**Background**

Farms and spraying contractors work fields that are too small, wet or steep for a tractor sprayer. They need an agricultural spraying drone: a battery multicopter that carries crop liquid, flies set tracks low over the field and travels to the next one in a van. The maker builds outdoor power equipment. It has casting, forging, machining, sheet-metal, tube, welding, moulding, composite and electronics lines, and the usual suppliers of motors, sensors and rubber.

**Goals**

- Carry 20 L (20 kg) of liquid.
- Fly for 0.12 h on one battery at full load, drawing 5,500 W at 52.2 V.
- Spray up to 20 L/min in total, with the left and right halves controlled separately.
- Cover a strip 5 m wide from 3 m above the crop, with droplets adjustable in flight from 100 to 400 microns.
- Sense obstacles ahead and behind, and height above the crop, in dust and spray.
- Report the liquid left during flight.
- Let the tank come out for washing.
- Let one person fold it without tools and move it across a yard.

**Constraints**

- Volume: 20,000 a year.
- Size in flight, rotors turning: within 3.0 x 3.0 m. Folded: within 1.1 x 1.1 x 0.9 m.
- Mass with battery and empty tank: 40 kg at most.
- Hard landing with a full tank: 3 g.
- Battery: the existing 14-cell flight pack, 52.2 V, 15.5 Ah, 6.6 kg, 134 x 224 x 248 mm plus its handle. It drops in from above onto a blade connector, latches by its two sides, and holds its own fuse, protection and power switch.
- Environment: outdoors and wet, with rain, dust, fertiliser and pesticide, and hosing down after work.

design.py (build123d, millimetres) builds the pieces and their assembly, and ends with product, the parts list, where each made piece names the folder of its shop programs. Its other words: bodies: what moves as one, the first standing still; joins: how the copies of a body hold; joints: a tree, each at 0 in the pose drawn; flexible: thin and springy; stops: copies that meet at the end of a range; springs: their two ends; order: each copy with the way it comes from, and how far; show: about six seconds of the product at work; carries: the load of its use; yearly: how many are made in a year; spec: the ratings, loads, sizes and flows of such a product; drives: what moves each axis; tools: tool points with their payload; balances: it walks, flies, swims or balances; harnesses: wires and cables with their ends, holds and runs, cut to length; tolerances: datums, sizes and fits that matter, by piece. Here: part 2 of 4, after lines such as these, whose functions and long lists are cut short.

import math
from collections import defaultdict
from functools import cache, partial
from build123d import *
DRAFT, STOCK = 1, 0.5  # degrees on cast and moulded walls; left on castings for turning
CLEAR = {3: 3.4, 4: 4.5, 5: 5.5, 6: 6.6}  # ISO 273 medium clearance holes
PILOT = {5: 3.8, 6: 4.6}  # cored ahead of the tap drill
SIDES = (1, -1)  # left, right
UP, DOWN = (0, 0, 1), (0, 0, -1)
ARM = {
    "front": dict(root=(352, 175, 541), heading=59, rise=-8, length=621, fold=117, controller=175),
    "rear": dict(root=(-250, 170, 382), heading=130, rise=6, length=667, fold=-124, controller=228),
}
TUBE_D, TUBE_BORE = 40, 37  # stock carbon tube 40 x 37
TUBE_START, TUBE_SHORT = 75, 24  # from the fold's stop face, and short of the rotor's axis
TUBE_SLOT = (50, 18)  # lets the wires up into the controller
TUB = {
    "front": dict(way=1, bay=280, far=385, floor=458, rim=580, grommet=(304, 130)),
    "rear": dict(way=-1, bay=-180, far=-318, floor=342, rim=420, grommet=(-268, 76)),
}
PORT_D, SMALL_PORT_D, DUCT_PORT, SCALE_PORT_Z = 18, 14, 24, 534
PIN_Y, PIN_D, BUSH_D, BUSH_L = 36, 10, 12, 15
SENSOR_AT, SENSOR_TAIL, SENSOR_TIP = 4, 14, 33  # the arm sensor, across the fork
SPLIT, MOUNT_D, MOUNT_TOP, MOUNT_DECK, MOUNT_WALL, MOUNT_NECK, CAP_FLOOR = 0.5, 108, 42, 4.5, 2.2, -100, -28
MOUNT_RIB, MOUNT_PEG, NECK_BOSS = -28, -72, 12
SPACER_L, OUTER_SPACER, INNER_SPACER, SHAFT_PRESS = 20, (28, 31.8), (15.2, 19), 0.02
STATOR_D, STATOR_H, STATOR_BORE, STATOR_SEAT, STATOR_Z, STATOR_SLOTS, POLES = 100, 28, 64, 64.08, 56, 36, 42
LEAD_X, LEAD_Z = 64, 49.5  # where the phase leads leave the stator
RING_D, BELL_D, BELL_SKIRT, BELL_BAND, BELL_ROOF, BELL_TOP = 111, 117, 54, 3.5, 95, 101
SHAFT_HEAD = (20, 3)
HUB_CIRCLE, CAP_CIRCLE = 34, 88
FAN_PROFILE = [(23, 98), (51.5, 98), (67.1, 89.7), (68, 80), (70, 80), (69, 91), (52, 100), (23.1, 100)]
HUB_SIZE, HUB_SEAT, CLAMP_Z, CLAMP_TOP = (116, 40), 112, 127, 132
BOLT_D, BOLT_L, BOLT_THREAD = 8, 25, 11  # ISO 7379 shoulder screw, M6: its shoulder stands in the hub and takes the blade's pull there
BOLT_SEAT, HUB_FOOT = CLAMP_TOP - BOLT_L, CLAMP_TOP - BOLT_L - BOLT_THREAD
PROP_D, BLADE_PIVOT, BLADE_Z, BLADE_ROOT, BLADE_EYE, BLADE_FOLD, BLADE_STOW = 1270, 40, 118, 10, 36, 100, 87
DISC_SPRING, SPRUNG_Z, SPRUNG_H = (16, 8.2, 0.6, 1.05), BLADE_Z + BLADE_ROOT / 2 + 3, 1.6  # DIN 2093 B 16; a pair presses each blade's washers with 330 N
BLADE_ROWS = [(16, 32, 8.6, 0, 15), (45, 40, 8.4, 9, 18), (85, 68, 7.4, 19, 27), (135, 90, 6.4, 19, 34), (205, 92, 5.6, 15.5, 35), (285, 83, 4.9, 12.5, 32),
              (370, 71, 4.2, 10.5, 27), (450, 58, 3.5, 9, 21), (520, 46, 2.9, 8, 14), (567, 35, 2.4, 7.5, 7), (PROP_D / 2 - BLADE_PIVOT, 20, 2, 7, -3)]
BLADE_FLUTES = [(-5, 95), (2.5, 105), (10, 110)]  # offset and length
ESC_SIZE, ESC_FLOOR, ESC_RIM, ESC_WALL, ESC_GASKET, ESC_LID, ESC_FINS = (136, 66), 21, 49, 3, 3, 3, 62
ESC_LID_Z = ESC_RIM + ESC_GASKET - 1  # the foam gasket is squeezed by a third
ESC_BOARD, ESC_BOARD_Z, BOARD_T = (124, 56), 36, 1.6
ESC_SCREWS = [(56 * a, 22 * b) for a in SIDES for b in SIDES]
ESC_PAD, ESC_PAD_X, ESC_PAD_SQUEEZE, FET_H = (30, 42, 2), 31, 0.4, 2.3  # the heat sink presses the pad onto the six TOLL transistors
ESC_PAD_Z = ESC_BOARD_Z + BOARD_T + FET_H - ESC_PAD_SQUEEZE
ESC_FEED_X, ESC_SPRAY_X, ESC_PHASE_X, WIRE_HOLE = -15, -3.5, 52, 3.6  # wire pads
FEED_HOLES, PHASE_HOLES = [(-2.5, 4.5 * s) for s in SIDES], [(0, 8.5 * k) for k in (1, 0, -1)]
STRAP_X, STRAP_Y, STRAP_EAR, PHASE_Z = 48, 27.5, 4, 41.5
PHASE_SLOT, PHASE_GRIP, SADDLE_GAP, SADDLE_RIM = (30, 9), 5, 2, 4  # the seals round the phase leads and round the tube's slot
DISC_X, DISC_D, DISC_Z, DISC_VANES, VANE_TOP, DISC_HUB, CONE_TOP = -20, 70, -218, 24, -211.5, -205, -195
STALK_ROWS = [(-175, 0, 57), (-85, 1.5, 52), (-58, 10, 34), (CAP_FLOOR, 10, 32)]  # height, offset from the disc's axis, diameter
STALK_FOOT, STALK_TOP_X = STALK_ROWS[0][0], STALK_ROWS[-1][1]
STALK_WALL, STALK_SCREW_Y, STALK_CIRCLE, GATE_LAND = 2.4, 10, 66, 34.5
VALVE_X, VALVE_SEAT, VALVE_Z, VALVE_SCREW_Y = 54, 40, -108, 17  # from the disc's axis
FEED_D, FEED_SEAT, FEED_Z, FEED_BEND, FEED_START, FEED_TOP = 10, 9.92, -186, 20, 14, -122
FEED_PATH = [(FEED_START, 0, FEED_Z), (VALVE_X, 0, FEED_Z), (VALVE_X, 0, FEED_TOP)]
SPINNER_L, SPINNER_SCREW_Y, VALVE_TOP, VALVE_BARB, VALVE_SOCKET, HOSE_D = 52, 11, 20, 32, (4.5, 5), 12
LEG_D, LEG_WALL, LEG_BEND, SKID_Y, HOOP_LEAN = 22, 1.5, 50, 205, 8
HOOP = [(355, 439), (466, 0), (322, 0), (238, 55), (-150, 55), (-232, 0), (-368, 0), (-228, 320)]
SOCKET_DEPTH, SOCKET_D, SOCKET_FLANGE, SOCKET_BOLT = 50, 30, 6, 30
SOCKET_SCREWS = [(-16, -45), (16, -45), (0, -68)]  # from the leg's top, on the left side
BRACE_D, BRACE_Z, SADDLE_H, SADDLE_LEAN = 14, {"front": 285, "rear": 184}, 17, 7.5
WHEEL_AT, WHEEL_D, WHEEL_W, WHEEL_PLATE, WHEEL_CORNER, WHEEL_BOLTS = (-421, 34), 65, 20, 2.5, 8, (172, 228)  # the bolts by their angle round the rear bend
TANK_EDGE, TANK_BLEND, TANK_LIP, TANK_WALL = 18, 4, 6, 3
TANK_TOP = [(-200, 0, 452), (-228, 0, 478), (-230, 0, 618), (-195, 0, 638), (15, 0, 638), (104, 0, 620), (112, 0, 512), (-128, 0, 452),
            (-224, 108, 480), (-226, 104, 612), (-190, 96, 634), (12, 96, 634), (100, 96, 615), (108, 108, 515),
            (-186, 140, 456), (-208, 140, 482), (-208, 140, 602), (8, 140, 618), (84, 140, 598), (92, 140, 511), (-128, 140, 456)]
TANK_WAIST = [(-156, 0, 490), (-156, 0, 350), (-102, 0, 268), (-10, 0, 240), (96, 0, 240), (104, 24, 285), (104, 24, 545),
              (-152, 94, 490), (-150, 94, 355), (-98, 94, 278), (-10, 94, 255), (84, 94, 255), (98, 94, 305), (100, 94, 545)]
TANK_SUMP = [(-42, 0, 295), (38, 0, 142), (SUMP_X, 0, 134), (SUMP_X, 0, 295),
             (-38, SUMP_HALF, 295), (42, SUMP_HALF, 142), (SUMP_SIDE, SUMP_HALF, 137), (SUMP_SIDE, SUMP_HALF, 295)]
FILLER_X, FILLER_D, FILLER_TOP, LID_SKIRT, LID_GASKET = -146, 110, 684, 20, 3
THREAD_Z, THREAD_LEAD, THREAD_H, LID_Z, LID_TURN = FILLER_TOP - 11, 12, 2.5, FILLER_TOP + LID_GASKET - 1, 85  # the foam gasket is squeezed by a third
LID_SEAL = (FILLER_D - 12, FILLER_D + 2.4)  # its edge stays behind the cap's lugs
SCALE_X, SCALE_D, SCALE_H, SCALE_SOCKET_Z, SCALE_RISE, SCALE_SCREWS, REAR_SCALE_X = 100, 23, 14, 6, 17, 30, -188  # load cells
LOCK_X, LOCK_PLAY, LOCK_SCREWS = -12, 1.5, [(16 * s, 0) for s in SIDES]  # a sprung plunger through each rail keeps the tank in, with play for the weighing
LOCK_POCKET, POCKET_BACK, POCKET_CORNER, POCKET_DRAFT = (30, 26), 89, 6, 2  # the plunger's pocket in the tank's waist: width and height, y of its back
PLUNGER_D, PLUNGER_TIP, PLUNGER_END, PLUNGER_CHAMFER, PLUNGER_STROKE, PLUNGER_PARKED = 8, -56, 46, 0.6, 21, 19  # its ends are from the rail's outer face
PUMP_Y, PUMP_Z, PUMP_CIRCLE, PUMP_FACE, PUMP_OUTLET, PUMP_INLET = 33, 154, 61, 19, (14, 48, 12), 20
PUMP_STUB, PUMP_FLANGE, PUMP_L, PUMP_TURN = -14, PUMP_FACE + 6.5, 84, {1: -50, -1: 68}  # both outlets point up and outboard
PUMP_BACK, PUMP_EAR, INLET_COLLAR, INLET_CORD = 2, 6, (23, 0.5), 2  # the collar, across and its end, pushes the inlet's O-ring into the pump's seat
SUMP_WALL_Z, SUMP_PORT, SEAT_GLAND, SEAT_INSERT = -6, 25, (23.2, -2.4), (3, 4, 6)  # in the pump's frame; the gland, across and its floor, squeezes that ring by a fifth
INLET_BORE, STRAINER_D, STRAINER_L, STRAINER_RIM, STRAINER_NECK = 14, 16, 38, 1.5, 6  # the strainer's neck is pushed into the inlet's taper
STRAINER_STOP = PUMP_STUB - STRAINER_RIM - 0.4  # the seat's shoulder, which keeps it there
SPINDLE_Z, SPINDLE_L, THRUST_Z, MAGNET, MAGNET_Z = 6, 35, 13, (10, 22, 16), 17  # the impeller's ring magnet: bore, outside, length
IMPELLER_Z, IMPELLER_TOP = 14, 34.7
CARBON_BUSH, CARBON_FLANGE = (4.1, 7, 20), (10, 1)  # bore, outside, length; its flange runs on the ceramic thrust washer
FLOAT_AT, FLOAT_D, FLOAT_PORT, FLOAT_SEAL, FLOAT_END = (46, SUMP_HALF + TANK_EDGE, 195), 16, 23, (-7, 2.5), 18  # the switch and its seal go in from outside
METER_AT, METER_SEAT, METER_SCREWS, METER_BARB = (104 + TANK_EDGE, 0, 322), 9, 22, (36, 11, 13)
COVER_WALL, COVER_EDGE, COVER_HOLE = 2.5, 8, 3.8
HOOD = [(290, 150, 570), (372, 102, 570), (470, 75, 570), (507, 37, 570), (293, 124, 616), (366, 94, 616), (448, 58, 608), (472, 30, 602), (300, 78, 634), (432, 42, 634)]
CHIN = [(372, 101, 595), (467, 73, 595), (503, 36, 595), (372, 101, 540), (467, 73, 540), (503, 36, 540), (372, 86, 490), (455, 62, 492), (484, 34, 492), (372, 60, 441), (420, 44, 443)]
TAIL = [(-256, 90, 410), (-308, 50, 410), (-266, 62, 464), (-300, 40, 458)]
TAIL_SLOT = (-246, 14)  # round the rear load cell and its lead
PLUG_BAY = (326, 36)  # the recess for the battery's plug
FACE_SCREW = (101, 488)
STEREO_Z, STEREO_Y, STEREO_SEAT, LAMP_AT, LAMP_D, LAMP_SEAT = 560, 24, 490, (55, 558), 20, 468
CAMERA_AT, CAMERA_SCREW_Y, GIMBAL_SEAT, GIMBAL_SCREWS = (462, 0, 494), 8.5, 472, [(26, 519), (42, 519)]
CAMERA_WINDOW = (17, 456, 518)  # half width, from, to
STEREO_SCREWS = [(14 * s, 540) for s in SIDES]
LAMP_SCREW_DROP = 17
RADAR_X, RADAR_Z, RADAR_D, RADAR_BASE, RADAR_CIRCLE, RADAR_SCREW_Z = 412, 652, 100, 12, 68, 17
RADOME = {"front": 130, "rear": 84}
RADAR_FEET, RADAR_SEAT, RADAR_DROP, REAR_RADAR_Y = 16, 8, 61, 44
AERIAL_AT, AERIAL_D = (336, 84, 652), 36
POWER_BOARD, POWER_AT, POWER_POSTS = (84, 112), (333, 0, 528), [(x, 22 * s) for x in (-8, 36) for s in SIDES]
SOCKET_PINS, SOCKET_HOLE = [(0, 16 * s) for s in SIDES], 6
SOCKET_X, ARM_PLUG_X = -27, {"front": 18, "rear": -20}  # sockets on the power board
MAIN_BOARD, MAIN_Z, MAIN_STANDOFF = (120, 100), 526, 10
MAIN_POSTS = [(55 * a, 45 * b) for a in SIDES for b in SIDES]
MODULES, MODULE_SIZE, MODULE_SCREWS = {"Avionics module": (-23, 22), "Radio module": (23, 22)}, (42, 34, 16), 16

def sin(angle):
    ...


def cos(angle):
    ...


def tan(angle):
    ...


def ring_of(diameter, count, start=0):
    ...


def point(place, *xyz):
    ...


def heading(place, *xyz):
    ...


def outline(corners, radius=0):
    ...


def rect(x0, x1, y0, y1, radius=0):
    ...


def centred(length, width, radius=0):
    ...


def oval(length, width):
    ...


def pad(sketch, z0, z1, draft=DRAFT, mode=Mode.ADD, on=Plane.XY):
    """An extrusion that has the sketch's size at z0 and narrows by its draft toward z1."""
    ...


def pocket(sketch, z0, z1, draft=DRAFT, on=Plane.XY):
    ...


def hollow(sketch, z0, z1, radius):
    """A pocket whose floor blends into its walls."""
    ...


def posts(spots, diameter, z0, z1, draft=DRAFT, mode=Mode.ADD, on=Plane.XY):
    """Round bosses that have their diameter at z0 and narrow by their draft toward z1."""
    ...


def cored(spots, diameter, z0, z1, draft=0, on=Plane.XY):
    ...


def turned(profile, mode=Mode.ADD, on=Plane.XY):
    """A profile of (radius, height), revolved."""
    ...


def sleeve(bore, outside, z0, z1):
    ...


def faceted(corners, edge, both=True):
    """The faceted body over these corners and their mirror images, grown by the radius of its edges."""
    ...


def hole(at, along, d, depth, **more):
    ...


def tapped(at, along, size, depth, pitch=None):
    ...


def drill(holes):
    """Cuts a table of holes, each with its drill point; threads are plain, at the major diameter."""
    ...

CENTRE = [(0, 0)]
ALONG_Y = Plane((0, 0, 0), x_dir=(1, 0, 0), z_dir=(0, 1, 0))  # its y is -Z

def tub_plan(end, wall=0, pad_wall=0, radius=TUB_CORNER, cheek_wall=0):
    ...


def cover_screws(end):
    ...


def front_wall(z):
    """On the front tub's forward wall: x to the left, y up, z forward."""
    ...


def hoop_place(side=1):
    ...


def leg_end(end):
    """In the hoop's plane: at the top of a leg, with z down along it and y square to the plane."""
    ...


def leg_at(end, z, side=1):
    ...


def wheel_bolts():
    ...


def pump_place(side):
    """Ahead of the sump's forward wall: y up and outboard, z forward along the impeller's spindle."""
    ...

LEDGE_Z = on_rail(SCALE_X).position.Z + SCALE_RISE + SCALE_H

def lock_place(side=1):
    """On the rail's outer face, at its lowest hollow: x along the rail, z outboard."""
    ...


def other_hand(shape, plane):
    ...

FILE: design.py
def spacer(bore, outside):
    with BuildPart() as part:
        sleeve(bore, outside, 0, SPACER_L)
    return part.part


def make_outer_spacer():
    return spacer(*OUTER_SPACER)


def make_inner_spacer():
    return spacer(*INNER_SPACER)


def make_fan_cover():
    screws = ring_of(CAP_CIRCLE, 4, 45)
    with BuildPart() as vanes:  # they draw air through the windings
        for k in range(24):
            pad(Rot(0, 0, 7.5 + 15 * k) * rect(60.5, 69, -0.6, 0.6), 82, 96, -0.6)
        turned([(55, 81), (69, 81), (68, 90.4), (55, 97.3)], Mode.INTERSECT)
    with BuildPart() as part:
        turned(FAN_PROFILE)
        add(vanes.part)
        posts(screws, 7, BELL_ROOF, 99, -DRAFT)
        cored(screws, CLEAR[3], BELL_ROOF, BELL_TOP)
        cored([(s * BLADE_PIVOT, 0) for s in SIDES], 13.5, BELL_TOP, HUB_FOOT, DRAFT)  # the hub's bosses pass through
    return part.part


def blade_hub_holes():
    holes = [hole((x, y, CLAMP_Z), DOWN, CLEAR[5], CLAMP_Z - BELL_TOP + 1) for x, y in ring_of(HUB_CIRCLE, 4, 45)]
    return holes + [tapped((s * BLADE_PIVOT, 0, BOLT_SEAT), DOWN, 6, BOLT_THREAD + 2) for s in SIDES] + [hole((0, 0, BELL_TOP), UP, SHAFT_HEAD[0] + 0.2, 8)]


def make_blade_hub(machined=True):
    with BuildPart() as part:
        pad(oval(*HUB_SIZE), BELL_TOP, BELL_TOP + 6.5, 3)
        fillet(part.edges().group_by(Axis.Z)[-1], 1.5)
        posts([(s * BLADE_PIVOT, 0) for s in SIDES], 24, BELL_TOP + 5, HUB_SEAT, 5)
        posts(ring_of(HUB_CIRCLE, 4, 45), 10.5, BELL_TOP + 5, CLAMP_Z, 1.5)
        cored(ring_of(HUB_CIRCLE, 4, 45), PILOT[6], BELL_TOP, CLAMP_Z - 8, 2)
        cored(CENTRE, SHAFT_HEAD[0] - 0.6, BELL_TOP + 6.5, BELL_TOP, 3)
        for s in SIDES:
            posts([(s * BLADE_PIVOT, 0)], 12, BELL_TOP, HUB_FOOT, 2)  # for the bolt's thread
            cored([(s * BLADE_PIVOT, 0)], PILOT[6], HUB_SEAT, HUB_FOOT + 1.5, 2)
            turned([(6, 0), (10, 0), (9.6, 3.5), (6.4, 3.5)], Mode.SUBTRACT, Plane((s * BLADE_PIVOT, 0, BELL_TOP)))
        if machined:
            r = BOLT_D / 2
            for s in SIDES:  # H7 seats for the shoulders of the ISO 7379 bolts
                turned([(0, BOLT_SEAT), (r, BOLT_SEAT), (r, HUB_SEAT - 0.5), (r + 0.5, HUB_SEAT), (0, HUB_SEAT)], Mode.SUBTRACT, Plane((s * BLADE_PIVOT, 0, 0)))
            drill(blade_hub_holes())
    return part.part


def blade_clamp_holes():
    return [hole((x, y, CLAMP_TOP), DOWN, CLEAR[5], 6) for x, y in ring_of(HUB_CIRCLE, 4, 45)] + [hole((s * BLADE_PIVOT, 0, CLAMP_TOP), DOWN, 8.2, 9) for s in SIDES]


def make_blade_clamp(machined=True):
    with BuildPart() as part:
        pad(oval(*HUB_SIZE), CLAMP_Z, CLAMP_TOP)
        fillet(part.edges().group_by(Axis.Z)[-1], 2)
        cored([(s * BLADE_PIVOT, 0) for s in SIDES], DISC_SPRING[0] + 1, CLAMP_Z, SPRUNG_Z + SPRUNG_H, 5)
        cored(CENTRE, 16, CLAMP_TOP, CLAMP_Z, 3)
        if machined:
            drill(blade_clamp_holes())
    return part.part


def blade_point(row, along, lift=0):
    """A point of a section: along is 0 at the leading edge and 1 at the trailing edge, lift is square to the chord."""
    x, chord, _, pitch, lead = row
    y = lead - along * chord
    return Vector(x, y * cos(pitch) - lift * sin(pitch), y * sin(pitch) + lift * cos(pitch))


def aerofoil(row):
    """A cambered NACA four-digit section with a trailing edge 1 thick."""
    _, chord, thick, pitch, _ = row
    half = lambda u: 5 * (thick - 0.3) * (0.2969 * u**0.5 - 0.126 * u - 0.3516 * u**2 + 0.2843 * u**3 - 0.1036 * u**4) + 0.5 * u
    camber = lambda u: 0.14 * chord * u * (1 - u) * bool(pitch)
    stations = [(1 - cos(9 * abs(k)), math.copysign(1, k)) for k in range(-10, 11)]
    points = [blade_point(row, u, camber(u) + s * half(u)) for u, s in stations]
    return Face(Wire([Edge.make_spline(points, parameters=list(range(len(points)))), Edge.make_line(points[-1], points[0])]))


@cache
def make_propeller_blade_ccw():
    with BuildPart() as wing:
        loft([aerofoil(row) for row in BLADE_ROWS])
    with BuildPart() as flutes:  # they core the shank from below
        for y, length in BLADE_FLUTES:
            pad(Pos(28.5 + length / 2, y) * oval(length, 4.4), -20, 14)
        add(Pos(0, 0, -4) * wing.part, mode=Mode.INTERSECT)
    with BuildPart() as part:
        for s in SIDES:
            pad(Pos(8, 0) * oval(BLADE_EYE + 16, BLADE_EYE), 0, s * BLADE_ROOT / 2, 4)
            pad(Pos(1.4 - BLADE_EYE / 2, 0) * centred(3, 6), 0, s * 2.5, 0.6)  # land for the gate
        add(wing.part)
        add(flutes.part, mode=Mode.SUBTRACT)
        cored(ring_of(23, 10) + [(x, y) for x in (17.5, 24) for y in (-10.5, -3.5, 3.5, 10.5)] + [(11, 13 * s) for s in SIDES], 4.6, -BLADE_ROOT / 2, 1.5, 2)
        cored(CENTRE, 8.2, 0, BLADE_ROOT, -0.6)
        cored(CENTRE, 8.2, 0, -BLADE_ROOT, -0.6)
    return part.part


def make_propeller_blade_cw():
    return other_hand(make_propeller_blade_ccw(), Plane.XZ)


def phase_slot():
    with BuildPart() as slot:
        pad(Pos(0, PHASE_Z) * oval(*PHASE_SLOT), ESC_SIZE[0] / 2, ESC_SIZE[0] / 2 - 5, on=Plane.YZ)
    return slot.part


def round_tube_slot(rim):
    return centred(*(size + 2 * rim for size in TUBE_SLOT))


def make_controller_tray():
    length, width = ESC_SIZE
    feet = [(a * STRAP_X, b * STRAP_Y) for a in SIDES for b in SIDES]
    with BuildPart() as seat:  # for the saddle seal
        posts(CENTRE, TUBE_D + 2 * SADDLE_GAP, -40, 40, 0, on=Plane.YZ)
        pad(round_tube_slot(SADDLE_RIM + 0.4), 10, TUBE_D, mode=Mode.INTERSECT)
    with BuildPart() as part:
        pad(centred(length, width, 6), ESC_RIM, ESC_FLOOR)
        for s in SIDES:  # saddles
            pad(Pos(s * STRAP_X, 0) * centred(4, 2 * STRAP_Y), ESC_FLOOR + 1, SPLIT)
        posts(feet, 9, ESC_FLOOR + 1, SPLIT)
        pad(round_tube_slot(SADDLE_RIM + 2.5), ESC_FLOOR + 1, 15)
        cored(CENTRE, TUBE_D, -length, length, on=Plane.YZ)
        add(seat.part, mode=Mode.SUBTRACT)
        cored(feet, 3.6, SPLIT, ESC_FLOOR + 0.8, 0.6)
        add(hollow(centred(length - 2 * ESC_WALL, width - 2 * ESC_WALL, 3), ESC_RIM, ESC_FLOOR + ESC_WALL, 1.2), mode=Mode.SUBTRACT)
        posts(ESC_SCREWS, 7, ESC_FLOOR + 1, ESC_BOARD_Z)
        cored(ESC_SCREWS, 2.4, ESC_BOARD_Z, ESC_BOARD_Z - 9)
        pad(Pos(ESC_PAD_X, 0) * centred(2.1, ESC_PAD[1] + 4), ESC_FLOOR + ESC_WALL, ESC_BOARD_Z)  # this rib backs the board against the thermal pad
        pocket(oval(*TUBE_SLOT), ESC_FLOOR + ESC_WALL, 15, -DRAFT)
        add(phase_slot(), mode=Mode.SUBTRACT)
    return part.part


def make_saddle_seal():
    with BuildPart() as part:  # 2.5 thick, squeezed to 2
        posts(CENTRE, TUBE_D + 2 * SADDLE_GAP + 0.5, -40, 40, 0, on=Plane.YZ)
        cored(CENTRE, TUBE_D - 0.5, -40, 40, on=Plane.YZ)
        pad(round_tube_slot(SADDLE_RIM), 0, TUBE_D, 0, Mode.INTERSECT)
        pocket(round_tube_slot(0.3), 0, TUBE_D, 0)
    return part.part


def make_lead_seal():
    (length, width), end, at = PHASE_SLOT, ESC_SIZE[0] / 2, Pos(0, PHASE_Z)
    with BuildPart() as part:  # 0.5 too large for its slot all round, and 0.3 too small for each lead
        pad(at * oval(length + 4, width + 4), end, end + 1.5, on=Plane.YZ)
        pad(at * oval(length + 1, width + 1), end, end - ESC_WALL - 0.3, on=Plane.YZ)
        pad(at * oval(length + 1.8, width + 1.8), end - ESC_WALL - 0.3, end - ESC_WALL - 2, 30, on=Plane.YZ)  # barb
        cored([(y, PHASE_Z) for _, y in PHASE_HOLES], PHASE_GRIP, end + 2, end - 6, on=Plane.YZ)
    return part.part


def make_controller_gasket():
    with BuildPart() as part:
        pad(centred(*ESC_SIZE, 6), 0, ESC_GASKET, 0)
        pocket(centred(ESC_SIZE[0] - 8, ESC_SIZE[1] - 8, 2), 0, ESC_GASKET, 0)
    return part.part


def heat_sink_holes():
    return [hole((x, y, ESC_LID_Z + ESC_LID), DOWN, 3.2, 18) for x, y in ESC_SCREWS]


def make_controller_heat_sink(machined=True):
    under = ESC_LID_Z
    top, foot = under + ESC_LID, ESC_PAD_Z + ESC_PAD[2]
    with BuildPart() as part:
        pad(centred(*ESC_SIZE, 6), under, top)
        pad(Pos(ESC_PAD_X, 0) * centred(ESC_PAD[0] + 2, ESC_PAD[1] + 4, 4), under, foot, 3)  # reaches down to the transistors
        pocket(Pos(ESC_PAD_X, 0) * centred(ESC_PAD[0] - 3, ESC_PAD[1] - 1, 2), top, foot + 3, 3)
        for y in (-14, -7, 0, 7, 14):
            pad(Pos(0, y) * centred(ESC_SIZE[0] - 8, 2.4), top - 0.5, ESC_FINS, 2)
            pad(Pos(ESC_PAD_X, y) * centred(ESC_PAD[0] - 2, 2.4), top - 0.5, foot + 2, -2)
        for y in (-28, -22, 22, 28):
            pad(Pos(0, y) * centred(ESC_SIZE[0] - 36, 2.4), top - 0.5, ESC_FINS, 2)
        posts(ESC_SCREWS, 7.5, under, ESC_BOARD_Z + BOARD_T, 2)
        if machined:
            drill(heat_sink_holes())
    return part.part


def make_controller_strap():
    with BuildPart() as part:
        posts(CENTRE, TUBE_D + 5, -8, 8, 0, on=Plane.YZ)
        pad(centred(20, 80), -SPLIT, -SPLIT - STRAP_EAR, 0)
        pad(centred(12, 2 * STRAP_Y + 11, 4), -SPLIT, -30, mode=Mode.INTERSECT)
        cored(CENTRE, TUBE_D, -9, 9, on=Plane.YZ)
        cored([(0, s * STRAP_Y) for s in SIDES], CLEAR[4], 0, -10)
    return part.part


def board(size, holes):
    with BuildPart() as part:
        pad(centred(*size, 2), 0, BOARD_T, 0)
        for d, spots in holes.items():
            cored(spots, d, 0, BOARD_T)
    return part.part


def make_controller_board():
    return board(ESC_BOARD, {3.2: ESC_SCREWS, WIRE_HOLE: [(at + x, y) for at, spots in ((ESC_FEED_X, FEED_HOLES), (ESC_PHASE_X, PHASE_HOLES)) for x, y in spots]})


def make_power_board():
    return board(POWER_BOARD, {4.3: POWER_POSTS, SOCKET_HOLE: [(SOCKET_X + x, y) for x, y in SOCKET_PINS]})


def module_screws():
    return [(x + s * MODULE_SCREWS, y) for x, y in MODULES.values() for s in SIDES]


def make_distribution_board():
    return board(MAIN_BOARD, {3.2: MAIN_POSTS + module_screws()})


# ---------------------------------------------------------------- atomizers


def stalk_body(wall=0):
    rows = [(z - wall * (z == CAP_FLOOR), x, d / 2 - wall) for z, x, d in STALK_ROWS]
    with BuildPart() as body:
        loft([Face(Wire.make_circle(r, Plane((x, 0, z), x_dir=(-1, 0, 0)))) for z, x, r in rows], ruled=True)
    return body.part


def make_stalk():
    top, ears, valve = [(STALK_TOP_X, s * STALK_SCREW_Y) for s in SIDES], ring_of(STALK_CIRCLE, 3, 60), [(s * VALVE_SCREW_Y, VALVE_Z) for s in SIDES]
    with BuildPart() as part:
        add(stalk_body())
        posts(CENTRE, STALK_CIRCLE, STALK_FOOT, STALK_FOOT + 2.5, 3)
        pad(rect(-3.5, 3.5, 30, GATE_LAND), STALK_FOOT, STALK_FOOT + 2.4, 3)  # land for the gate
        posts(ears, 7, STALK_FOOT, STALK_FOOT + 10)
        posts(valve, 7.8, 15, VALVE_SEAT, on=Plane.YZ)
        add(stalk_body(STALK_WALL), mode=Mode.SUBTRACT)
        posts(top, 9, CAP_FLOOR - 1, CAP_FLOOR - 14)
        cored(top, 3.6, CAP_FLOOR - 14, CAP_FLOOR, 0.6)
        cored([(STALK_TOP_X, 0)], 10, CAP_FLOOR, CAP_FLOOR - 3)
        cored(ears, 2.5, STALK_FOOT + 10, STALK_FOOT, 0.6)
        cored(valve, 3, VALVE_SEAT, VALVE_SEAT - 18, 0.6, on=Plane.YZ)
    return part.part


def make_atomizer_housing():
    under, ears = STALK_FOOT - 3, ring_of(STALK_CIRCLE, 3, 60)
    with BuildPart() as part:
        posts(CENTRE, STALK_CIRCLE, STALK_FOOT, under, 3)
        posts(ears, 8, STALK_FOOT, under, 3)
        pad(rect(-3.5, 3.5, -30, -GATE_LAND), STALK_FOOT, under, 3)  # land for the gate
        posts(CENTRE, 36, under, -203)
        posts([(0, FEED_Z)], FEED_D + 5, 12, 29, 0, on=Plane.YZ)  # inlet
        pad(rect(12, 29.2, -7.7, 7.7), under, FEED_Z)
        pocket(rect(16.8, 25.5, -5.5, 5.5, 1.5), STALK_FOOT, FEED_Z + 6.8, 2)
        cored(CENTRE, 31, -203, under, DRAFT)  # the liquid runs down this skirt onto the disc
        posts(CENTRE, 13, under, -198)  # keeps it off the shaft
        cored(CENTRE, 9.4, -198, STALK_FOOT, 0.6)
        cored([(0, FEED_Z)], FEED_SEAT, 30, 11, on=Plane.YZ)
        cored(ears + [(0, s * SPINNER_SCREW_Y) for s in SIDES], 3.3, STALK_FOOT, under)
    return part.part


def shaft_with_flat(play=0):
    with BuildSketch() as sketch:
        Circle(3.5 + play)
        with Locations((8 + play, 0)):
            Rectangle(10, 10, mode=Mode.SUBTRACT)
    return sketch.sketch


def vane(inner, outer, sweep_angle, width):
    with BuildSketch() as sketch:
        with BuildLine():
            middle = (inner + outer) / 2
            arc = ThreePointArc((inner, 0), (middle * cos(sweep_angle * 0.4), middle * sin(sweep_angle * 0.4)), (outer * cos(sweep_angle), outer * sin(sweep_angle)))
        SlotArc(arc, width)
    return sketch.sketch


def make_atomizer_disc():
    with BuildPart() as part:
        posts(CENTRE, DISC_D, DISC_Z, DISC_Z + 2.5, 3)
        posts(CENTRE, 12, DISC_Z + 1, DISC_HUB)
        extrude([(Pos(0, 0, DISC_Z + 2.5) * Rot(0, 0, 360 * k / DISC_VANES) * vane(19, 33.5, 18, 1.3)).face() for k in range(DISC_VANES)], amount=VANE_TOP - DISC_Z - 2.5, dir=UP, taper=DRAFT)
        pocket(shaft_with_flat(0.05), DISC_Z, DISC_HUB, -0.6)
    return part.part


def make_disc_cone():
    r = DISC_D / 2
    with BuildPart() as part:
        turned([(27, VANE_TOP), (r, VANE_TOP), (r - 0.2, VANE_TOP + 2), (28.3, VANE_TOP + 2.2), (22.2, CONE_TOP), (20, CONE_TOP)])
    return part.part


def make_feed_pipe():
    with BuildPart() as part:
        with BuildLine():
            path = FilletPolyline(*FEED_PATH, radius=FEED_BEND)
        with BuildSketch(Plane(FEED_PATH[0], z_dir=(1, 0, 0))):
            Circle(FEED_D / 2)
            Circle(FEED_D / 2 - 1, mode=Mode.SUBTRACT)
        sweep(path=path)
    return part.part


# ---------------------------------------------------------------- landing gear


def hoop_holes(side):
    own = hoop_place(side).inverse()
    holes = [hole(point(leg_end(end), LEG_D / 2, 0, SOCKET_BOLT), heading(leg_end(end), -1, 0, 0), CLEAR[5], LEG_D + 1) for end in ARM]
    holes += [hole(point(own, leg_at(end, z, side) + (0, 12, 0)), heading(own, 0, -1, 0), CLEAR[6], LEG_D + 3) for end, z in BRACE_Z.items()]
    return holes + [hole((x, y, LEG_D / 2), DOWN, CLEAR[5], LEG_D + 1) for x, y in wheel_bolts()]


def hoop(side):
    with BuildPart() as part:
        with BuildLine():
            path = FilletPolyline(*HOOP, radius=LEG_BEND)
        with BuildSketch(Plane(leg_end("front")).rotated((0, 0, 0))):
            Circle(LEG_D / 2)
            Circle(LEG_D / 2 - LEG_WALL, mode=Mode.SUBTRACT)
        sweep(path=path)
        drill(hoop_holes(side))
    return part.part


def make_left_hoop():
    return hoop(1)


def make_right_hoop():
    return hoop(-1)


def socket_seat(end):
    """The tub's underside as the left socket sees it, with z down."""
    return Plane((hoop_place() * leg_end(end)).inverse() * Pos(leg_at(end, TUB[end]["floor"])) * Rot(180, 0, 0))


def socket_holes(end):
    seat = socket_seat(end)
    holes = [hole(point(seat.location, x, -y), seat.z_dir, CLEAR[6], SOCKET_FLANGE + 1) for x, y in SOCKET_SCREWS]
    return holes + [hole((SOCKET_D / 2 + 1, 0, SOCKET_BOLT), (-1, 0, 0), CLEAR[5], SOCKET_D + 3)]


@cache
def leg_socket(end, machined):
    seat, bore = socket_seat(end), LEG_D / 2 + 0.1
    with BuildPart() as gusset:
        pad(rect(-3.2, 3.2, 0, 56), -25, SOCKET_DEPTH - 4)
        split(bisect_by=Plane((0, 14, SOCKET_DEPTH - 6), z_dir=(0, -1.3, -1)))
    with BuildPart() as part:
        posts(CENTRE, SOCKET_D - 1, SOCKET_DEPTH, -28, -DRAFT)
        pad(centred(SOCKET_D + 1, 11, 1), SOCKET_BOLT + 8, -28, -0.6)  # lands for the cross bolt
        add(gusset.part)
        split(bisect_by=seat)
        pad(outline([(-27, -22), (27, -22), (27, 52), (11, 78), (-11, 78), (-27, 52)], 10), 0, SOCKET_FLANGE, 28, on=seat)
        pad(centred(48.6, 200), -45, SOCKET_DEPTH + 1, 0.6, Mode.INTERSECT)
        turned([(0, -30), (bore - 2.6, -30), (bore - 1.9, 0.4), (bore - 0.9, 0.4), (bore - 0.3, SOCKET_DEPTH), (0, SOCKET_DEPTH)], Mode.SUBTRACT)
        if machined:
            turned([(0, 0), (bore, 0), (bore, SOCKET_DEPTH - 0.5), (bore + 0.5, SOCKET_DEPTH), (0, SOCKET_DEPTH)], Mode.SUBTRACT)
            drill(socket_holes(end))
    return part.part


def make_front_left_socket(machined=True):
    return leg_socket("front", machined)


def make_front_right_socket(machined=True):
    return other_hand(leg_socket("front", machined), Plane.YZ)


def make_rear_left_socket(machined=True):
    return leg_socket("rear", machined)


def make_rear_right_socket(machined=True):
    return other_hand(leg_socket("rear", machined), Plane.YZ)


def brace_half(end):
    return leg_at(end, BRACE_Z[end]).Y - SADDLE_H


def brace_holes(end):
    return [tapped((0, 0, s * brace_half(end)), (0, 0, -s), 6, 14) for s in SIDES]


def brace(end):
    with BuildPart() as part:
        posts(CENTRE, BRACE_D, -brace_half(end), brace_half(end), 0)
        drill(brace_holes(end))
    return part.part


def make_front_brace():
    return brace("front")


def make_rear_brace():
    return brace("rear")


def make_brace_saddle():
    with BuildPart() as part:
        posts(CENTRE, LEG_D + 6.2, -20, 20, 0, on=Plane.YZ)
        pad(centred(34, 40), 1, 20, 2, Mode.INTERSECT)
        posts(CENTRE, BRACE_D, SADDLE_H, 8, -11, on=Plane(Rot(0, SADDLE_LEAN, 0)))
        cored(CENTRE, LEG_D + 0.1, -21, 21, on=Plane.YZ)
        pocket(Pos(14 * sin(SADDLE_LEAN), 0) * oval(8.2, 6.8), 20, 8)
    return part.part


def wheel_plate_holes():
    return [(x - WHEEL_AT[0], y - WHEEL_AT[1]) for x, y in (WHEEL_AT, *wheel_bolts())]


def wheel_plate_corners():
    _, (x1, y1), (x2, y2) = wheel_plate_holes()
    return [(-11, -11), (x2 - 30, -13), (x2 - 2, y2 - 13), (x2 + 15, y2 - 4), (x1 + 7, y1 + 13), (x1 - 10, y1 + 10), (x1 - 28, 15), (-11, 11)]


def make_wheel_plate():
    with BuildPart() as part:
        pad(outline(wheel_plate_corners(), WHEEL_CORNER), 0, WHEEL_PLATE, 0)
        cored(wheel_plate_holes(), CLEAR[5], 0, WHEEL_PLATE)
    return part.part


# ---------------------------------------------------------------- tank and pumps


def neck_thread():
    """Two starts, each cut short so that the mould's halves draw off them."""
    r, z = FILLER_D / 2, THREAD_Z - THREAD_LEAD / 4
    with BuildPart() as rib:
        path = Edge.make_helix(THREAD_LEAD, THREAD_LEAD / 2, r, (0, 0, z))
        sweep(Plane.XZ * outline([(r - 1, z - 1.7), (r + THREAD_H, z - 0.9), (r + THREAD_H, z + 0.9), (r - 1, z + 1.7)]), path, is_frenet=True)
        pad(outline([(-46, 0), (46, 0), (36, 70), (-36, 70)]), z - 10, FILLER_TOP, 0, Mode.INTERSECT)
    return [Pos(FILLER_X, 0) * Rot(0, 0, turn) * rib.part for turn in (0, 180)]


def seam(first, second, combined):
    return sorted(new_edges(first, second, combined=combined), key=lambda edge: (-round(edge.length, 2), round((edge @ 0.5).Y)))

def lock_pocket(side):
    """Its corners, before their radius is added; its floor lies under the plunger's tip by the play."""
    tip, r, (width, height) = point(lock_place(), 0, 0, PLUNGER_TIP), POCKET_CORNER, LOCK_POCKET
    middle = tip.Z - PLUNGER_D / 2 - LOCK_PLAY + height / 2
    return [(tip.X + a * (width / 2 - r + out * tan(POCKET_DRAFT)), (POCKET_BACK + r + out) * side, middle + b * (height / 2 - r + out * tan(POCKET_DRAFT))) for out in (0, 30) for a in SIDES for b in SIDES]


def tank_body(wall=0, neck=FILLER_TOP):
    filler = Solid.make_cylinder(FILLER_D / 2 - wall, neck - 620, Plane((FILLER_X, 0, 620)))
    with BuildPart() as body:
        add(faceted(TANK_TOP, TANK_EDGE - wall))
        for shape in (faceted(TANK_WAIST, TANK_EDGE - wall), faceted(TANK_SUMP, TANK_EDGE - wall), filler):
            before = body.part
            add(shape)
            fillet(seam(before, shape, body.part), TANK_BLEND + wall)
        for s in SIDES:
            ledge = [(x, y * s, z) for y, back in ((131, 80), (180, 78)) for x in (back, 150) for z in (460, LEDGE_Z - 6)]
            grip = [(x + a * (y - 140), y * s, z + b * (y - 140)) for y in (146, 170) for x, a in ((58, -0.2), (68, 0.2)) for z, b in ((546, -0.2), (578, 0.2))]
            for corners, radius in ((ledge, 6), (grip, 9), (lock_pocket(s), POCKET_CORNER)):  # the ledge that rests on a load cell, a finger grip, and the plunger's pocket
                before, recess = body.part, faceted(corners, radius + wall, False)
                add(recess, mode=Mode.SUBTRACT)
                fillet(seam(before, recess, body.part), TANK_LIP - wall)
        if not wall:
            add(neck_thread())
    return body.part


def tank_holes():
    holes = [hole(point(pump_place(s), 0, 0, SUMP_WALL_Z), heading(pump_place(s), *DOWN), SUMP_PORT, TANK_WALL + 2) for s in SIDES]
    return holes + [hole(FLOAT_AT, (0, -1, 0), FLOAT_PORT, TANK_WALL + 2)]


def make_tank():
    with BuildPart() as part:
        add(tank_body())
        add(tank_body(TANK_WALL, FILLER_TOP + 1), mode=Mode.SUBTRACT)
        drill(tank_holes())
    return part.part


def lug_slots():
    r = FILLER_D / 2
    with BuildPart() as slots:  # the mould forms each lug through them
        for s in SIDES:
            pad(rect(-12, 12, (r + 0.4) * s, (r + THREAD_H + 0.6) * s), THREAD_Z - 1.7 - LID_Z, 4, -0.6)
    return slots.part


def make_tank_cap():
    r, seat = FILLER_D / 2 + THREAD_H + 0.4, LID_SEAL[0] / 2 + 0.2
    with BuildPart() as part:
        turned([(3, 0), (r, 0), (r + 0.2, -LID_SKIRT), (r + 9, -LID_SKIRT), (r + 8.8, 2.5 - LID_SKIRT), (r + 3.3, 2.5 - LID_SKIRT), (r + 3, 2), (r + 2, 3), (3, 3)])
        turned([(seat - 1.6, 0), (seat, 0), (seat - 0.1, -4), (seat - 1.5, -4)])  # this rim centres the gasket
        for k in range(12):  # grip ribs
            pad(Rot(0, 0, 15 + 30 * k) * rect(r + 1, r + 8.4, -1.6, 1.6, 1), 1 - LID_SKIRT, 0.5)
        for s in SIDES:  # lugs that run under the neck's thread
            pad(rect(-11.8, 11.8, (r - THREAD_H) * s, (r + 1) * s), THREAD_Z - 1.7 - LID_Z, 1 - LID_SKIRT, 3)
        add(lug_slots(), mode=Mode.SUBTRACT)
        cored(ring_of(12, 6), 2.5, 0, 3)  # air comes in here, past the umbrella valve
    return part.part


def make_cap_gasket():
    with BuildPart() as part:
        sleeve(*LID_SEAL, 0, LID_GASKET)
    return part.part


def make_pump_seat():
    """Welded onto the sump. It takes the strainer, the pump's inlet and two of the pump's screws from outside."""
    (gland, floor), r, wall, ear = SEAT_GLAND, PUMP_INLET / 2, SUMP_WALL_Z, PUMP_CIRCLE / 2
    bosses, top, end = [(s * ear, 0) for s in SIDES], PUMP_BACK - 0.3, STRAINER_STOP - 2
    with BuildPart() as part:
        pad(outline([(ear + 5.5, 4.5), (6, 15), (-6, 15), (-ear - 5.5, 4.5), (-ear - 5.5, -4.5), (-6, -15), (6, -15), (ear + 5.5, -4.5)], 4), wall, top)
        posts(CENTRE, 34, wall, wall + 2.5, 2)  # welding flange
        posts(CENTRE, SUMP_PORT - 0.4, wall, end)  # centres it in the drilled port
        posts(bosses, 9, top, PUMP_EAR)
        for s in SIDES:
            pocket(outline([(14.3 * s, 4), (10.5 * s, 10.8), (25.5 * s, 5.4), (25.5 * s, -5.4), (10.5 * s, -10.8), (14.3 * s, -4)], 1.2), top, wall + 2.5)
        turned([(0, end), (STRAINER_D / 2 + 0.2, end), (STRAINER_D / 2 + 0.3, STRAINER_STOP), (r + 0.1, STRAINER_STOP), (r + 0.25, floor), (gland / 2, floor),
                (gland / 2 + 0.03, INLET_COLLAR[1]), (gland / 2 + 0.6, top), (0, top)], Mode.SUBTRACT)
        cored(bosses, SEAT_INSERT[1] + 0.04, PUMP_EAR, wall + 2.5, 0.6)
    return part.part


def make_pump_head(machined=True):
    (x, y, z), r, (collar, land) = PUMP_OUTLET, PUMP_INLET / 2, INLET_COLLAR
    with BuildPart() as part:
        turned([(0, PUMP_STUB), (r + 0.2, PUMP_STUB), (r + STOCK, PUMP_BACK), (25.8, PUMP_BACK), (26, z), (25.85, PUMP_FACE), (0, PUMP_FACE)])
        posts(CENTRE, collar, PUMP_BACK, land)
        for top in (PUMP_EAR, PUMP_FACE):
            posts(pump_screws(), 7.4, z, top)
            for k in range(4):
                pad(Rot(0, 0, 90 * k + 20) * rect(24, PUMP_CIRCLE / 2, -2, 2), z, top)
        turned([(0, 10), (5.5, 10), (5.5, y - 14), (4.8, y - 14), (4.8, y - 6), (5.4, y - 6), (4.6, y), (0, y)], on=Plane((x, 0, z), z_dir=(0, 1, 0)))  # hose barb
        cored(CENTRE, 44, PUMP_FACE, 5, DRAFT)
        cored(CENTRE, 48, PUMP_FACE, PUMP_FACE - 1.2)  # O-ring 44 x 1.5
        cored(CENTRE, INLET_BORE, PUMP_STUB, 5, DRAFT)
        pad(centred(16, 2.4), 5, -2)  # a bridge across the inlet carries the spindle's nose and the impeller's thrust
        for end in (0, THRUST_Z):
            posts(CENTRE, 7.6, 5, end)
        cored(CENTRE, 4.15, THRUST_Z, SPINDLE_Z - 0.5)
        cored([(x, -z)], 7.2, y, 5, 0.5, on=ALONG_Y)
        cored(pump_screws()[1::2], 2.9, PUMP_FACE, PUMP_EAR)
        cored(pump_screws()[::2], 3.8, PUMP_FACE, PUMP_EAR)  # these two screws go on into the pump's seat
        if machined:  # the inlet is turned for its O-ring 20 x 2
            turned([(r - 1, PUMP_STUB), (r + 2, PUMP_STUB), (r + 2, land), (r, land), (r, PUMP_STUB + 1)], Mode.SUBTRACT)
    return part.part


def pump_screws():
    return ring_of(PUMP_CIRCLE, 4, 20)


def pump_flange(z0, z1, draft):
    posts(CENTRE, 52, z0, z1, draft)
    for k in range(4):
        pad(Rot(0, 0, 90 * k + 20) * Pos(PUMP_CIRCLE / 2 - 4, 0) * oval(15.6, 7.6), z0, z1, draft)
    cored(pump_screws(), 3.8, z0, z1)


def make_pump_cup():
    with BuildPart() as part:
        pump_flange(PUMP_FACE, PUMP_FACE + 2.5, 2)
        turned([(20, PUMP_FACE), (21.9, PUMP_FACE), (21.8, PUMP_FACE - 2), (20.2, PUMP_FACE - 2)])  # pilot
        posts(CENTRE, 27.6, PUMP_FACE, 43)
        cored(CENTRE, 24.4, PUMP_FACE, 41, DRAFT)
        posts(CENTRE, 8.5, 42, 35)
        cored(CENTRE, 3.97, 35, SPINDLE_Z + SPINDLE_L)  # a light press holds the spindle until the head shuts it in
    return part.part


def impeller_magnet():
    bore, outside, length = MAGNET
    with BuildPart() as part:
        sleeve(bore, outside, MAGNET_Z, MAGNET_Z + length)
        pocket(centred(bore + 2.4, 2.5), MAGNET_Z, MAGNET_Z + length, 0)
    return part.part


def impeller_bush():
    (bore, outside, length), (flange, thick) = CARBON_BUSH, CARBON_FLANGE
    with BuildPart() as part:
        sleeve(bore, outside, IMPELLER_Z, IMPELLER_Z + length)
        sleeve(bore, flange, IMPELLER_Z, IMPELLER_Z + thick)
    return part.part


def make_impeller():
    bore, outside, length = CARBON_BUSH
    with BuildPart() as part:
        posts(CENTRE, 39, 16, IMPELLER_Z, 3)
        extrude([(Pos(0, 0, IMPELLER_Z) * Rot(0, 0, 60 * k) * vane(7, 18, -50, 1.8)).face() for k in range(6)], amount=8, dir=DOWN, taper=DRAFT)
        posts(CENTRE, MAGNET[1] + 0.6, 16, MAGNET_Z)
        posts(CENTRE, 14, MAGNET_Z, IMPELLER_TOP)
        add(impeller_magnet(), mode=Mode.SUBTRACT)  # moulded in, and keyed by its two grooves
        add(impeller_bush(), mode=Mode.SUBTRACT)  # moulded in
        cored(CENTRE, bore, IMPELLER_Z, IMPELLER_TOP)
        cored(CENTRE, outside, IMPELLER_Z + length, IMPELLER_TOP, -30)
    return part.part


def make_meter_seat():
    screws = [(0, s * METER_SCREWS) for s in SIDES]
    with BuildPart() as part:
        pad(centred(26, 2 * METER_SCREWS + 16, 6), 0, 2.5, 2)
        posts(screws, 7.5, 1, METER_SEAT)
        cored(screws, 2.3, METER_SEAT, 1.5, 0.6)
    return part.part


# ---------------------------------------------------------------- covers and radars


def hood(wall=0):
    rim = TUB["front"]["rim"]
    with BuildPart() as body:
        add(faceted(HOOD, COVER_EDGE - wall))
        posts([(RADAR_X, 0)], RADAR_D + 2 - 2 * wall, RADAR_Z - wall, rim + 12, -3)
        posts([(AERIAL_AT[0], s * AERIAL_AT[1]) for s in SIDES], AERIAL_D + 4 - 2 * wall, AERIAL_AT[2] - wall, rim + 25, -8)
        pocket(rect(250, PLUG_BAY[0] + wall, -PLUG_BAY[1] - wall, PLUG_BAY[1] + wall, 5 + wall), rim - 25, rim + 80, -1.5)
    return body.part


def make_top_cover():
    rim = TUB["front"]["rim"]
    aerials = [(AERIAL_AT[0], s * AERIAL_AT[1]) for s in SIDES]
    with BuildPart() as part:
        pad(tub_plan("front"), rim, rim + COVER_WALL, 3)
        pocket(rect(250, PLUG_BAY[0] + 1.5, -PLUG_BAY[1] - 1.5, PLUG_BAY[1] + 1.5, 6), rim, rim + COVER_WALL, 0)
        add(hood())
        add(hood(COVER_WALL), mode=Mode.SUBTRACT)
        split(bisect_by=Plane.XY.offset(rim))
        cored(cover_screws("front"), COVER_HOLE, rim, rim + COVER_WALL)
        cored([(RADAR_X + x, y) for x, y in ring_of(RADAR_CIRCLE, 3)], CLEAR[4], RADAR_Z, RADAR_Z - 3)
        cored([(RADAR_X, 0)], 20, RADAR_Z, RADAR_Z - 3)
        cored(aerials, 12.4, AERIAL_AT[2], AERIAL_AT[2] - 3)
    return part.part


def lamp_spots(drop=0):
    return [(s * LAMP_AT[0], LAMP_AT[1] - drop) for s in SIDES]


def face_windows():
    half, low, high = CAMERA_WINDOW
    with BuildPart() as windows:
        posts([(s * STEREO_Y, STEREO_Z) for s in SIDES], 16, 520, 500)
        posts(lamp_spots(), LAMP_D + 2, 520, 474)
        pad(rect(-half - 1, half + 1, low, high, 8), 520, 430, on=Plane.XY)
    return Plane.YZ * windows.part


def face_bosses():
    with BuildPart() as bosses:
        for spots, seat in ((STEREO_SCREWS, STEREO_SEAT), (lamp_spots(LAMP_SCREW_DROP), LAMP_SEAT), (GIMBAL_SCREWS, GIMBAL_SEAT)):
            posts(spots, 6, seat, 520, -0.6, on=Plane.YZ)
            cored(spots, 2.4, seat, seat + 12, on=Plane.YZ)
        add(faceted(CHIN, COVER_EDGE - 0.8), mode=Mode.INTERSECT)
    return bosses.part


def make_front_cover():
    wall, (y, z) = Plane(front_wall(FACE_SCREW[1])), FACE_SCREW
    with BuildPart() as part:
        add(faceted(CHIN, COVER_EDGE))
        pad(centred(2 * y + 14, 16, 6), 0, 3, 4, on=wall)
        add(faceted(CHIN, COVER_EDGE - COVER_WALL), mode=Mode.SUBTRACT)
        split(bisect_by=wall)
        split(bisect_by=Plane.XY.offset(TUB["front"]["rim"] - 0.4), keep=Keep.BOTTOM)
        add(face_bosses())
        add(face_windows(), mode=Mode.SUBTRACT)
        cored([(s * y, 0) for s in SIDES], COVER_HOLE, 0, 3, on=wall)
    return part.part


def make_tail_cover():
    rim = TUB["rear"]["rim"]
    with BuildPart() as part:
        pad(tub_plan("rear"), rim, rim + COVER_WALL, 3)
        add(faceted(TAIL, COVER_EDGE))
        add(faceted(TAIL, COVER_EDGE - COVER_WALL), mode=Mode.SUBTRACT)
        split(bisect_by=Plane.XY.offset(rim))
        pocket(rect(TAIL_SLOT[0], -160, -TAIL_SLOT[1], TAIL_SLOT[1], 8), rim + COVER_WALL, rim, 3)
        cored(cover_screws("rear"), COVER_HOLE, rim, rim + COVER_WALL)
    return part.part


def radome_screws():
    """Places round the radome's foot, with z outward."""
    radius = RADAR_D / 2 - (RADAR_SCREW_Z - RADAR_BASE) * tan(DRAFT)
    return [Rot(0, 0, 60 + 120 * k) * Pos(radius, 0, RADAR_SCREW_Z) * Rot(0, 90 - DRAFT, 0) for k in range(3)]


def radar_base_holes():
    holes = [tapped((x, y, 0), UP, 4, 10) for x, y in ring_of(RADAR_CIRCLE, 3)] + [tapped((s * RADAR_FEET, 0, RADAR_SEAT), DOWN, 3, 9) for s in SIDES]
    return holes + [tapped(point(p, 0, 0, -2.55), heading(p, *DOWN), 3, 7) for p in radome_screws()]


def make_radar_base(machined=True):
    r, port = RADAR_D / 2, SMALL_PORT_D / 2
    with BuildPart() as part:
        turned([(port, 0), (r + 0.3, 0), (r, RADAR_BASE), (r - 2.55, RADAR_BASE), (r - 2.72, 21.5), (r - 3.2, 22), (r - 6.2, 22), (r - 6.6, 3), (port + 0.1, 3)])
        posts(ring_of(RADAR_CIRCLE, 3) + [(s * RADAR_FEET, 0) for s in SIDES], 9, 2, RADAR_SEAT, 3)
        if machined:
            drill(radar_base_holes())
    return part.part


def radome_holes():
    return [hole(p.position, heading(p, *DOWN), CLEAR[3], 3) for p in radome_screws()]


def radome(end, machined):
    top = RADAR_BASE + RADOME[end]
    with BuildPart() as part:
        posts(CENTRE, RADAR_D, RADAR_BASE, top)
        fillet(part.edges().group_by(Axis.Z)[-1], 7)
        offset(amount=-2.2, openings=part.faces().sort_by(Axis.Z)[0])
        if machined:
            drill(radome_holes())
    return part.part


def make_front_radome(machined=True):
    return radome("front", machined)


def make_rear_radome(machined=True):
    return radome("rear", machined)


def radar_hanger_holes():
    holes = [hole((x, y, 0), DOWN, CLEAR[4], 4) for x, y in ring_of(RADAR_CIRCLE, 3)]
    return holes + [hole((RADAR_DROP, 0, 0), DOWN, BRACE_D + 0.2, 21), tapped((RADAR_DROP + 12.5, 0, -10), (-1, 0, 0), 5, 8)]


def make_radar_hanger(machined=True):
    with BuildPart() as part:
        posts(CENTRE, RADAR_D, 0, -9, 5)
        pad(outline([(30, -26), (RADAR_DROP, -11), (RADAR_DROP, 11), (30, 26)]), 0, -5, 3)
        cored(CENTRE, RADAR_D - 8, -9, -2.5, 5)
        posts([(RADAR_DROP, 0)], 25.4, 0, -20)
        cored([(RADAR_DROP, 0)], BRACE_D - 0.4, -20, 0, 1.5)
        cored(CENTRE, 20, -2.5, 0, 3)
        if machined:
            drill(radar_hanger_holes())
    return part.part


# ---------------------------------------------------------------- bought parts

CAP_HEAD = {3: (5.5, 2.5), 4: (7, 3), 5: (8.5, 4), 6: (10, 5)}  # ISO 4762: head, key
LOCK_NUT = {5: (8, 4.7, 6.2), 6: (10, 5.2, 7), 8: (13, 6.8, 9)}  # ISO 7040: flats, hexagon's height, height


def hexagon(flats):
    return outline(ring_of(flats / cos(30), 6))


def revolved(profile):
    with BuildPart() as part:
        turned(profile)
    return part.part


def washer(bore, outside, thick):
    return revolved([(bore / 2, 0), (outside / 2, 0), (outside / 2, thick), (bore / 2, thick)])


def cap_screw(d, length):
    (head, key), r = CAP_HEAD[d], d / 2
    with BuildPart() as part:
        turned([(0, -length), (0.76 * r, -length), (r, 0.12 * d - length), (r, 0), (head / 2, 0), (head / 2, 0.9 * d), (0.45 * head, d), (0, d)])
        pocket(hexagon(key), d, 0.45 * d, 0)
    return part.part


def tapping_screw(d, length):
    with BuildPart() as part:
        turned([(0, -length), (0.1 * d, -length), (d / 2, 0.8 * d - length), (d / 2, 0), (0.95 * d, 0), (0.95 * d, 0.48 * d), (0.62 * d, 0.83 * d), (0, 0.83 * d)])
        for size in ((d, 0.25 * d), (0.25 * d, d)):
            pocket(centred(*size), d, 0.38 * d, 0)
    return part.part


def shoulder_screw(d, length, thread, threaded, head, high):
    tip = -length - threaded
    with BuildPart() as part:
        turned([(0, tip), (thread / 2 - 0.6, tip), (thread / 2, tip + 0.6), (thread / 2, -length), (d / 2 - 0.02, -length), (d / 2 - 0.02, 0), (head / 2, 0), (head / 2, high), (0, high)])
        pocket(hexagon(d / 2), high, high / 2, 0)
    return part.part


def lock_nut(d):
    flats, body, high = LOCK_NUT[d]
    with BuildPart() as part:
        pad(hexagon(flats), 0, body, 0)
        posts(CENTRE, flats - 0.5, body, high, 20)
        cored(CENTRE, d, 0, high)
    return part.part


def panel_nut(d, flats, high=3):
    with BuildPart() as part:
        pad(hexagon(flats), 0, high, 0)
        cored(CENTRE, d, 0, high)
    return part.part


def threaded_insert(d, outside, length):
    return washer(d, outside, -length)


def dowel(d, length):
    return revolved([(0, 0), (d / 2 - 0.3, 0), (d / 2, 0.5), (d / 2, length - 0.5), (d / 2 - 0.3, length), (0, length)])


def spring_pin(d, length):
    r = d / 2 + 0.02  # it springs against its hole
    with BuildPart() as part:
        turned([(r - 1, 0), (r - 0.5, 0), (r, 1), (r, length - 1), (r - 0.5, length), (r - 1, length)])
        pocket(rect(0, d, -0.3, 0.3), 0, length, 0)  # the slot lies in the line of the load
    return part.part


def e_clip(groove, outside, thick):
    with BuildPart() as part:
        sleeve(groove, outside, 0, thick)
        pocket(rect(0, outside, -0.42 * groove, 0.42 * groove), 0, thick, 0)
    return part.part


def disc_spring():
    """Unloaded, standing on its inner edge."""
    outside, bore, thick, high = DISC_SPRING
    return revolved([(bore / 2, 0), (outside / 2, high - thick), (outside / 2, high), (bore / 2, thick)])


def set_screw():
    with BuildPart() as part:
        turned([(0, 0), (2.5, 0), (2.5, -5.3), (1.75, -6), (0, -6)])
        pocket(hexagon(2.5), 0, -3, 0)
    return part.part


def standoff(d, length):
    with BuildPart() as part:
        pad(hexagon(1.5 * d + 1), 0, length, 0)
        posts(CENTRE, d, 0, -2 * d, 0)
        cored(CENTRE, d, length, length - 2 * d - 1)
    return part.part


def grommet(hole_d, panel, bore):
    r, b = hole_d / 2, bore / 2
    return revolved([(b, -1), (b + 1, -2), (r + 2, -2), (r + 2, 0), (r, 0), (r, panel), (r + 0.9, panel), (r + 0.9, panel + 1), (r - 0.5, panel + 2.5), (b + 1, panel + 2.5), (b, panel + 1.5)])


def flanged_bush():
    return revolved([(PIN_D / 2 + 0.02, -BUSH_L + 1), (BUSH_D / 2, -BUSH_L + 1), (BUSH_D / 2, 0), (9, 0), (9, 1), (PIN_D / 2 + 0.02, 1)])


def o_ring(bore, cord):
    with BuildPart() as part:
        Torus((bore + cord) / 2, cord / 2)
    return part.part


def arm_tube(end):
    length = ARM[end]["length"]
    with BuildPart() as part:
        posts(CENTRE, TUBE_D, TUBE_START, length - TUBE_SHORT, 0, on=Plane.YZ)
        cored(CENTRE, TUBE_BORE, 0, length, on=Plane.YZ)
        pocket(Pos(length - ARM[end]["controller"], 0) * oval(*TUBE_SLOT), 0, TUBE_D, 0)
        cored([(length + MOUNT_PEG, 0)], 5.2, 0, TUBE_D)
    return part.part


def arm_sensor():
    with BuildPart() as part:
        posts(CENTRE, 8, -SENSOR_TAIL, SENSOR_TIP, 0)
        pocket(centred(5.2, 4.4), -SENSOR_TAIL, 3.2 - SENSOR_TAIL, 0)  # JST GH socket
    return part.part


def load_cell():
    r = SCALE_D / 2
    with BuildPart() as part:
        turned([(0, -6), (3, -6), (3, 0), (r, 0), (r, 10), (9, 11), (8, SCALE_H), (0, SCALE_H)])
        cored([(0, SCALE_SOCKET_Z)], 5, r, r - 5.2, on=Plane.YZ)  # M5 socket
    return part.part


def stator():
    top = STATOR_Z + STATOR_H
    with BuildSketch() as iron:
        Circle(STATOR_BORE / 2 + 3)
        with PolarLocations(STATOR_D / 2 - 8.5, STATOR_SLOTS):
            Rectangle(16, 3.2)
        with PolarLocations(STATOR_D / 2 - 0.9, STATOR_SLOTS):
            Rectangle(1.6, 6.4)
        Circle(STATOR_BORE / 2, mode=Mode.SUBTRACT)
    with BuildSketch() as coils:
        with PolarLocations(41.6, STATOR_SLOTS):
            Rectangle(12, 5.6)
    with BuildPart() as part:
        pad(iron.sketch, STATOR_Z, top, 0)
        pad(coils.sketch, STATOR_Z - 4, top + 4, 0)
        pad(rect(-38, -LEAD_X, -10, 10, 2), LEAD_Z - 3, LEAD_Z + 3, 0)  # where the three leads leave
    return part.part


def magnet_ring():
    with BuildSketch() as ring:
        Circle(RING_D / 2 - 0.02)
        Circle(RING_D / 2 - 2.4, mode=Mode.SUBTRACT)
        with PolarLocations(STATOR_D / 2 + 2, POLES):
            Rectangle(3, 6.2)
    with BuildPart() as part:
        pad(ring.sketch, STATOR_Z - 1, STATOR_Z + STATOR_H + 1, 0)
    return part.part


def block(length, width, high):
    with BuildPart() as part:
        pad(centred(length, width, 1), 0, high, 0)
    return part.part


def atomizer_motor():
    with BuildPart() as part:
        posts(CENTRE, 38, STALK_FOOT, STALK_FOOT + SPINNER_L, 0)
        chamfer(part.edges().group_by(Axis.Z)[-1], 3)
        cored(CENTRE, 8.56, STALK_FOOT, STALK_FOOT + 40)
        cored([(0, s * SPINNER_SCREW_Y) for s in SIDES], 3, STALK_FOOT, STALK_FOOT + 7)
    return part.part


def atomizer_shaft():
    with BuildPart() as part:
        posts(CENTRE, 8.5, STALK_FOOT + 39.9, DISC_HUB, 0)
        pad(shaft_with_flat(), DISC_HUB, DISC_Z + 1, 0)
        posts(CENTRE, 5, DISC_Z + 1, DISC_Z - 7.5, 0)
    return part.part


def valve():
    """Its back plate lies on x = 0; the liquid runs down through it."""
    x, low = VALVE_X - VALVE_SEAT, FEED_TOP - VALVE_Z
    axis = Plane((x, 0, 0))
    with BuildPart() as part:
        turned([(0, low - 10), (8, low - 10), (8, low - 2), (12, low - 2), (12, VALVE_TOP), (4.6, VALVE_TOP), (4.6, VALVE_BARB), (0, VALVE_BARB)], on=axis)
        pad(centred(2 * VALVE_SCREW_Y + 10, 18, 4), 0, 3, 0, on=Plane.YZ)
        pad(rect(1, x, -9, 9), -9, VALVE_TOP, 0)
        turned([(0, low - 10), (FEED_SEAT / 2, low - 10), (FEED_SEAT / 2, low), (3.5, low), (3.5, VALVE_BARB), (0, VALVE_BARB)], Mode.SUBTRACT, axis)
        cored([(s * VALVE_SCREW_Y, 0) for s in SIDES], 3.8, 0, 3, on=Plane.YZ)
        cored([VALVE_SOCKET], 5, VALVE_TOP, VALVE_TOP - 5.2)  # M5 socket
    return part.part


def wheel():
    r, w = WHEEL_D / 2, WHEEL_W / 2
    half = [(4.05, w + 0.7), (9, w + 0.7), (10, 3), (r - 13, 3), (r - 12, w), (r - 4, w), (r - 1, w - 3), (r, 3)]
    return revolved(half + [(a, -b) for a, b in half[::-1]])


def pump_motor():
    face = PUMP_FACE + 2.5
    with BuildPart() as part:
        pump_flange(face, face + 4, 0)
        turned([(0, face), (24.5, face), (24.5, 50), (26, 52), (26, PUMP_L - 4), (22, PUMP_L), (0, PUMP_L)])
        for k in range(12):
            pad(Rot(0, 0, 30 * k + 5) * rect(24, 29, -1, 1), 54, 78, 0)
        cored(CENTRE, 42, face, 48)
        cored(CENTRE, 6.06, 48, 76)
    return part.part


def pump_coupling():
    return revolved([(14.5, 22.5), (20, 22.5), (20, 47), (3, 47), (3, 75.9), (0, 75.9), (0, 44), (14.5, 44)])


def switch_gasket():
    """As tightened: the nut draws the switch's collar against it, so that it swells in the port and behind the wall."""
    (inner, outer), r = FLOAT_SEAL, FLOAT_PORT / 2
    return revolved([(FLOAT_D / 2, inner), (r - 0.5, inner), (r + 1, -TANK_WALL - 1.5), (r + 1, -TANK_WALL), (r + 0.4, -TANK_WALL), (r + 0.4, -0.25), (r + 3, -0.25), (r + 3, outer + 0.25), (FLOAT_D / 2, outer + 0.25)])


def level_switch():
    r, collar, seal = FLOAT_D / 2, FLOAT_PORT / 2 - 0.5, FLOAT_SEAL[0]
    with BuildPart() as part:
        turned([(0, -38), (7, -38), (7, -18), (4, -16), (4, seal - 3), (collar, seal - 3), (collar, seal), (r, seal), (r, FLOAT_END - 5), (0, FLOAT_END - 5)])
        pad(hexagon(12), FLOAT_END - 5, FLOAT_END, 0)  # held upright here while the nut is tightened
    return part.part
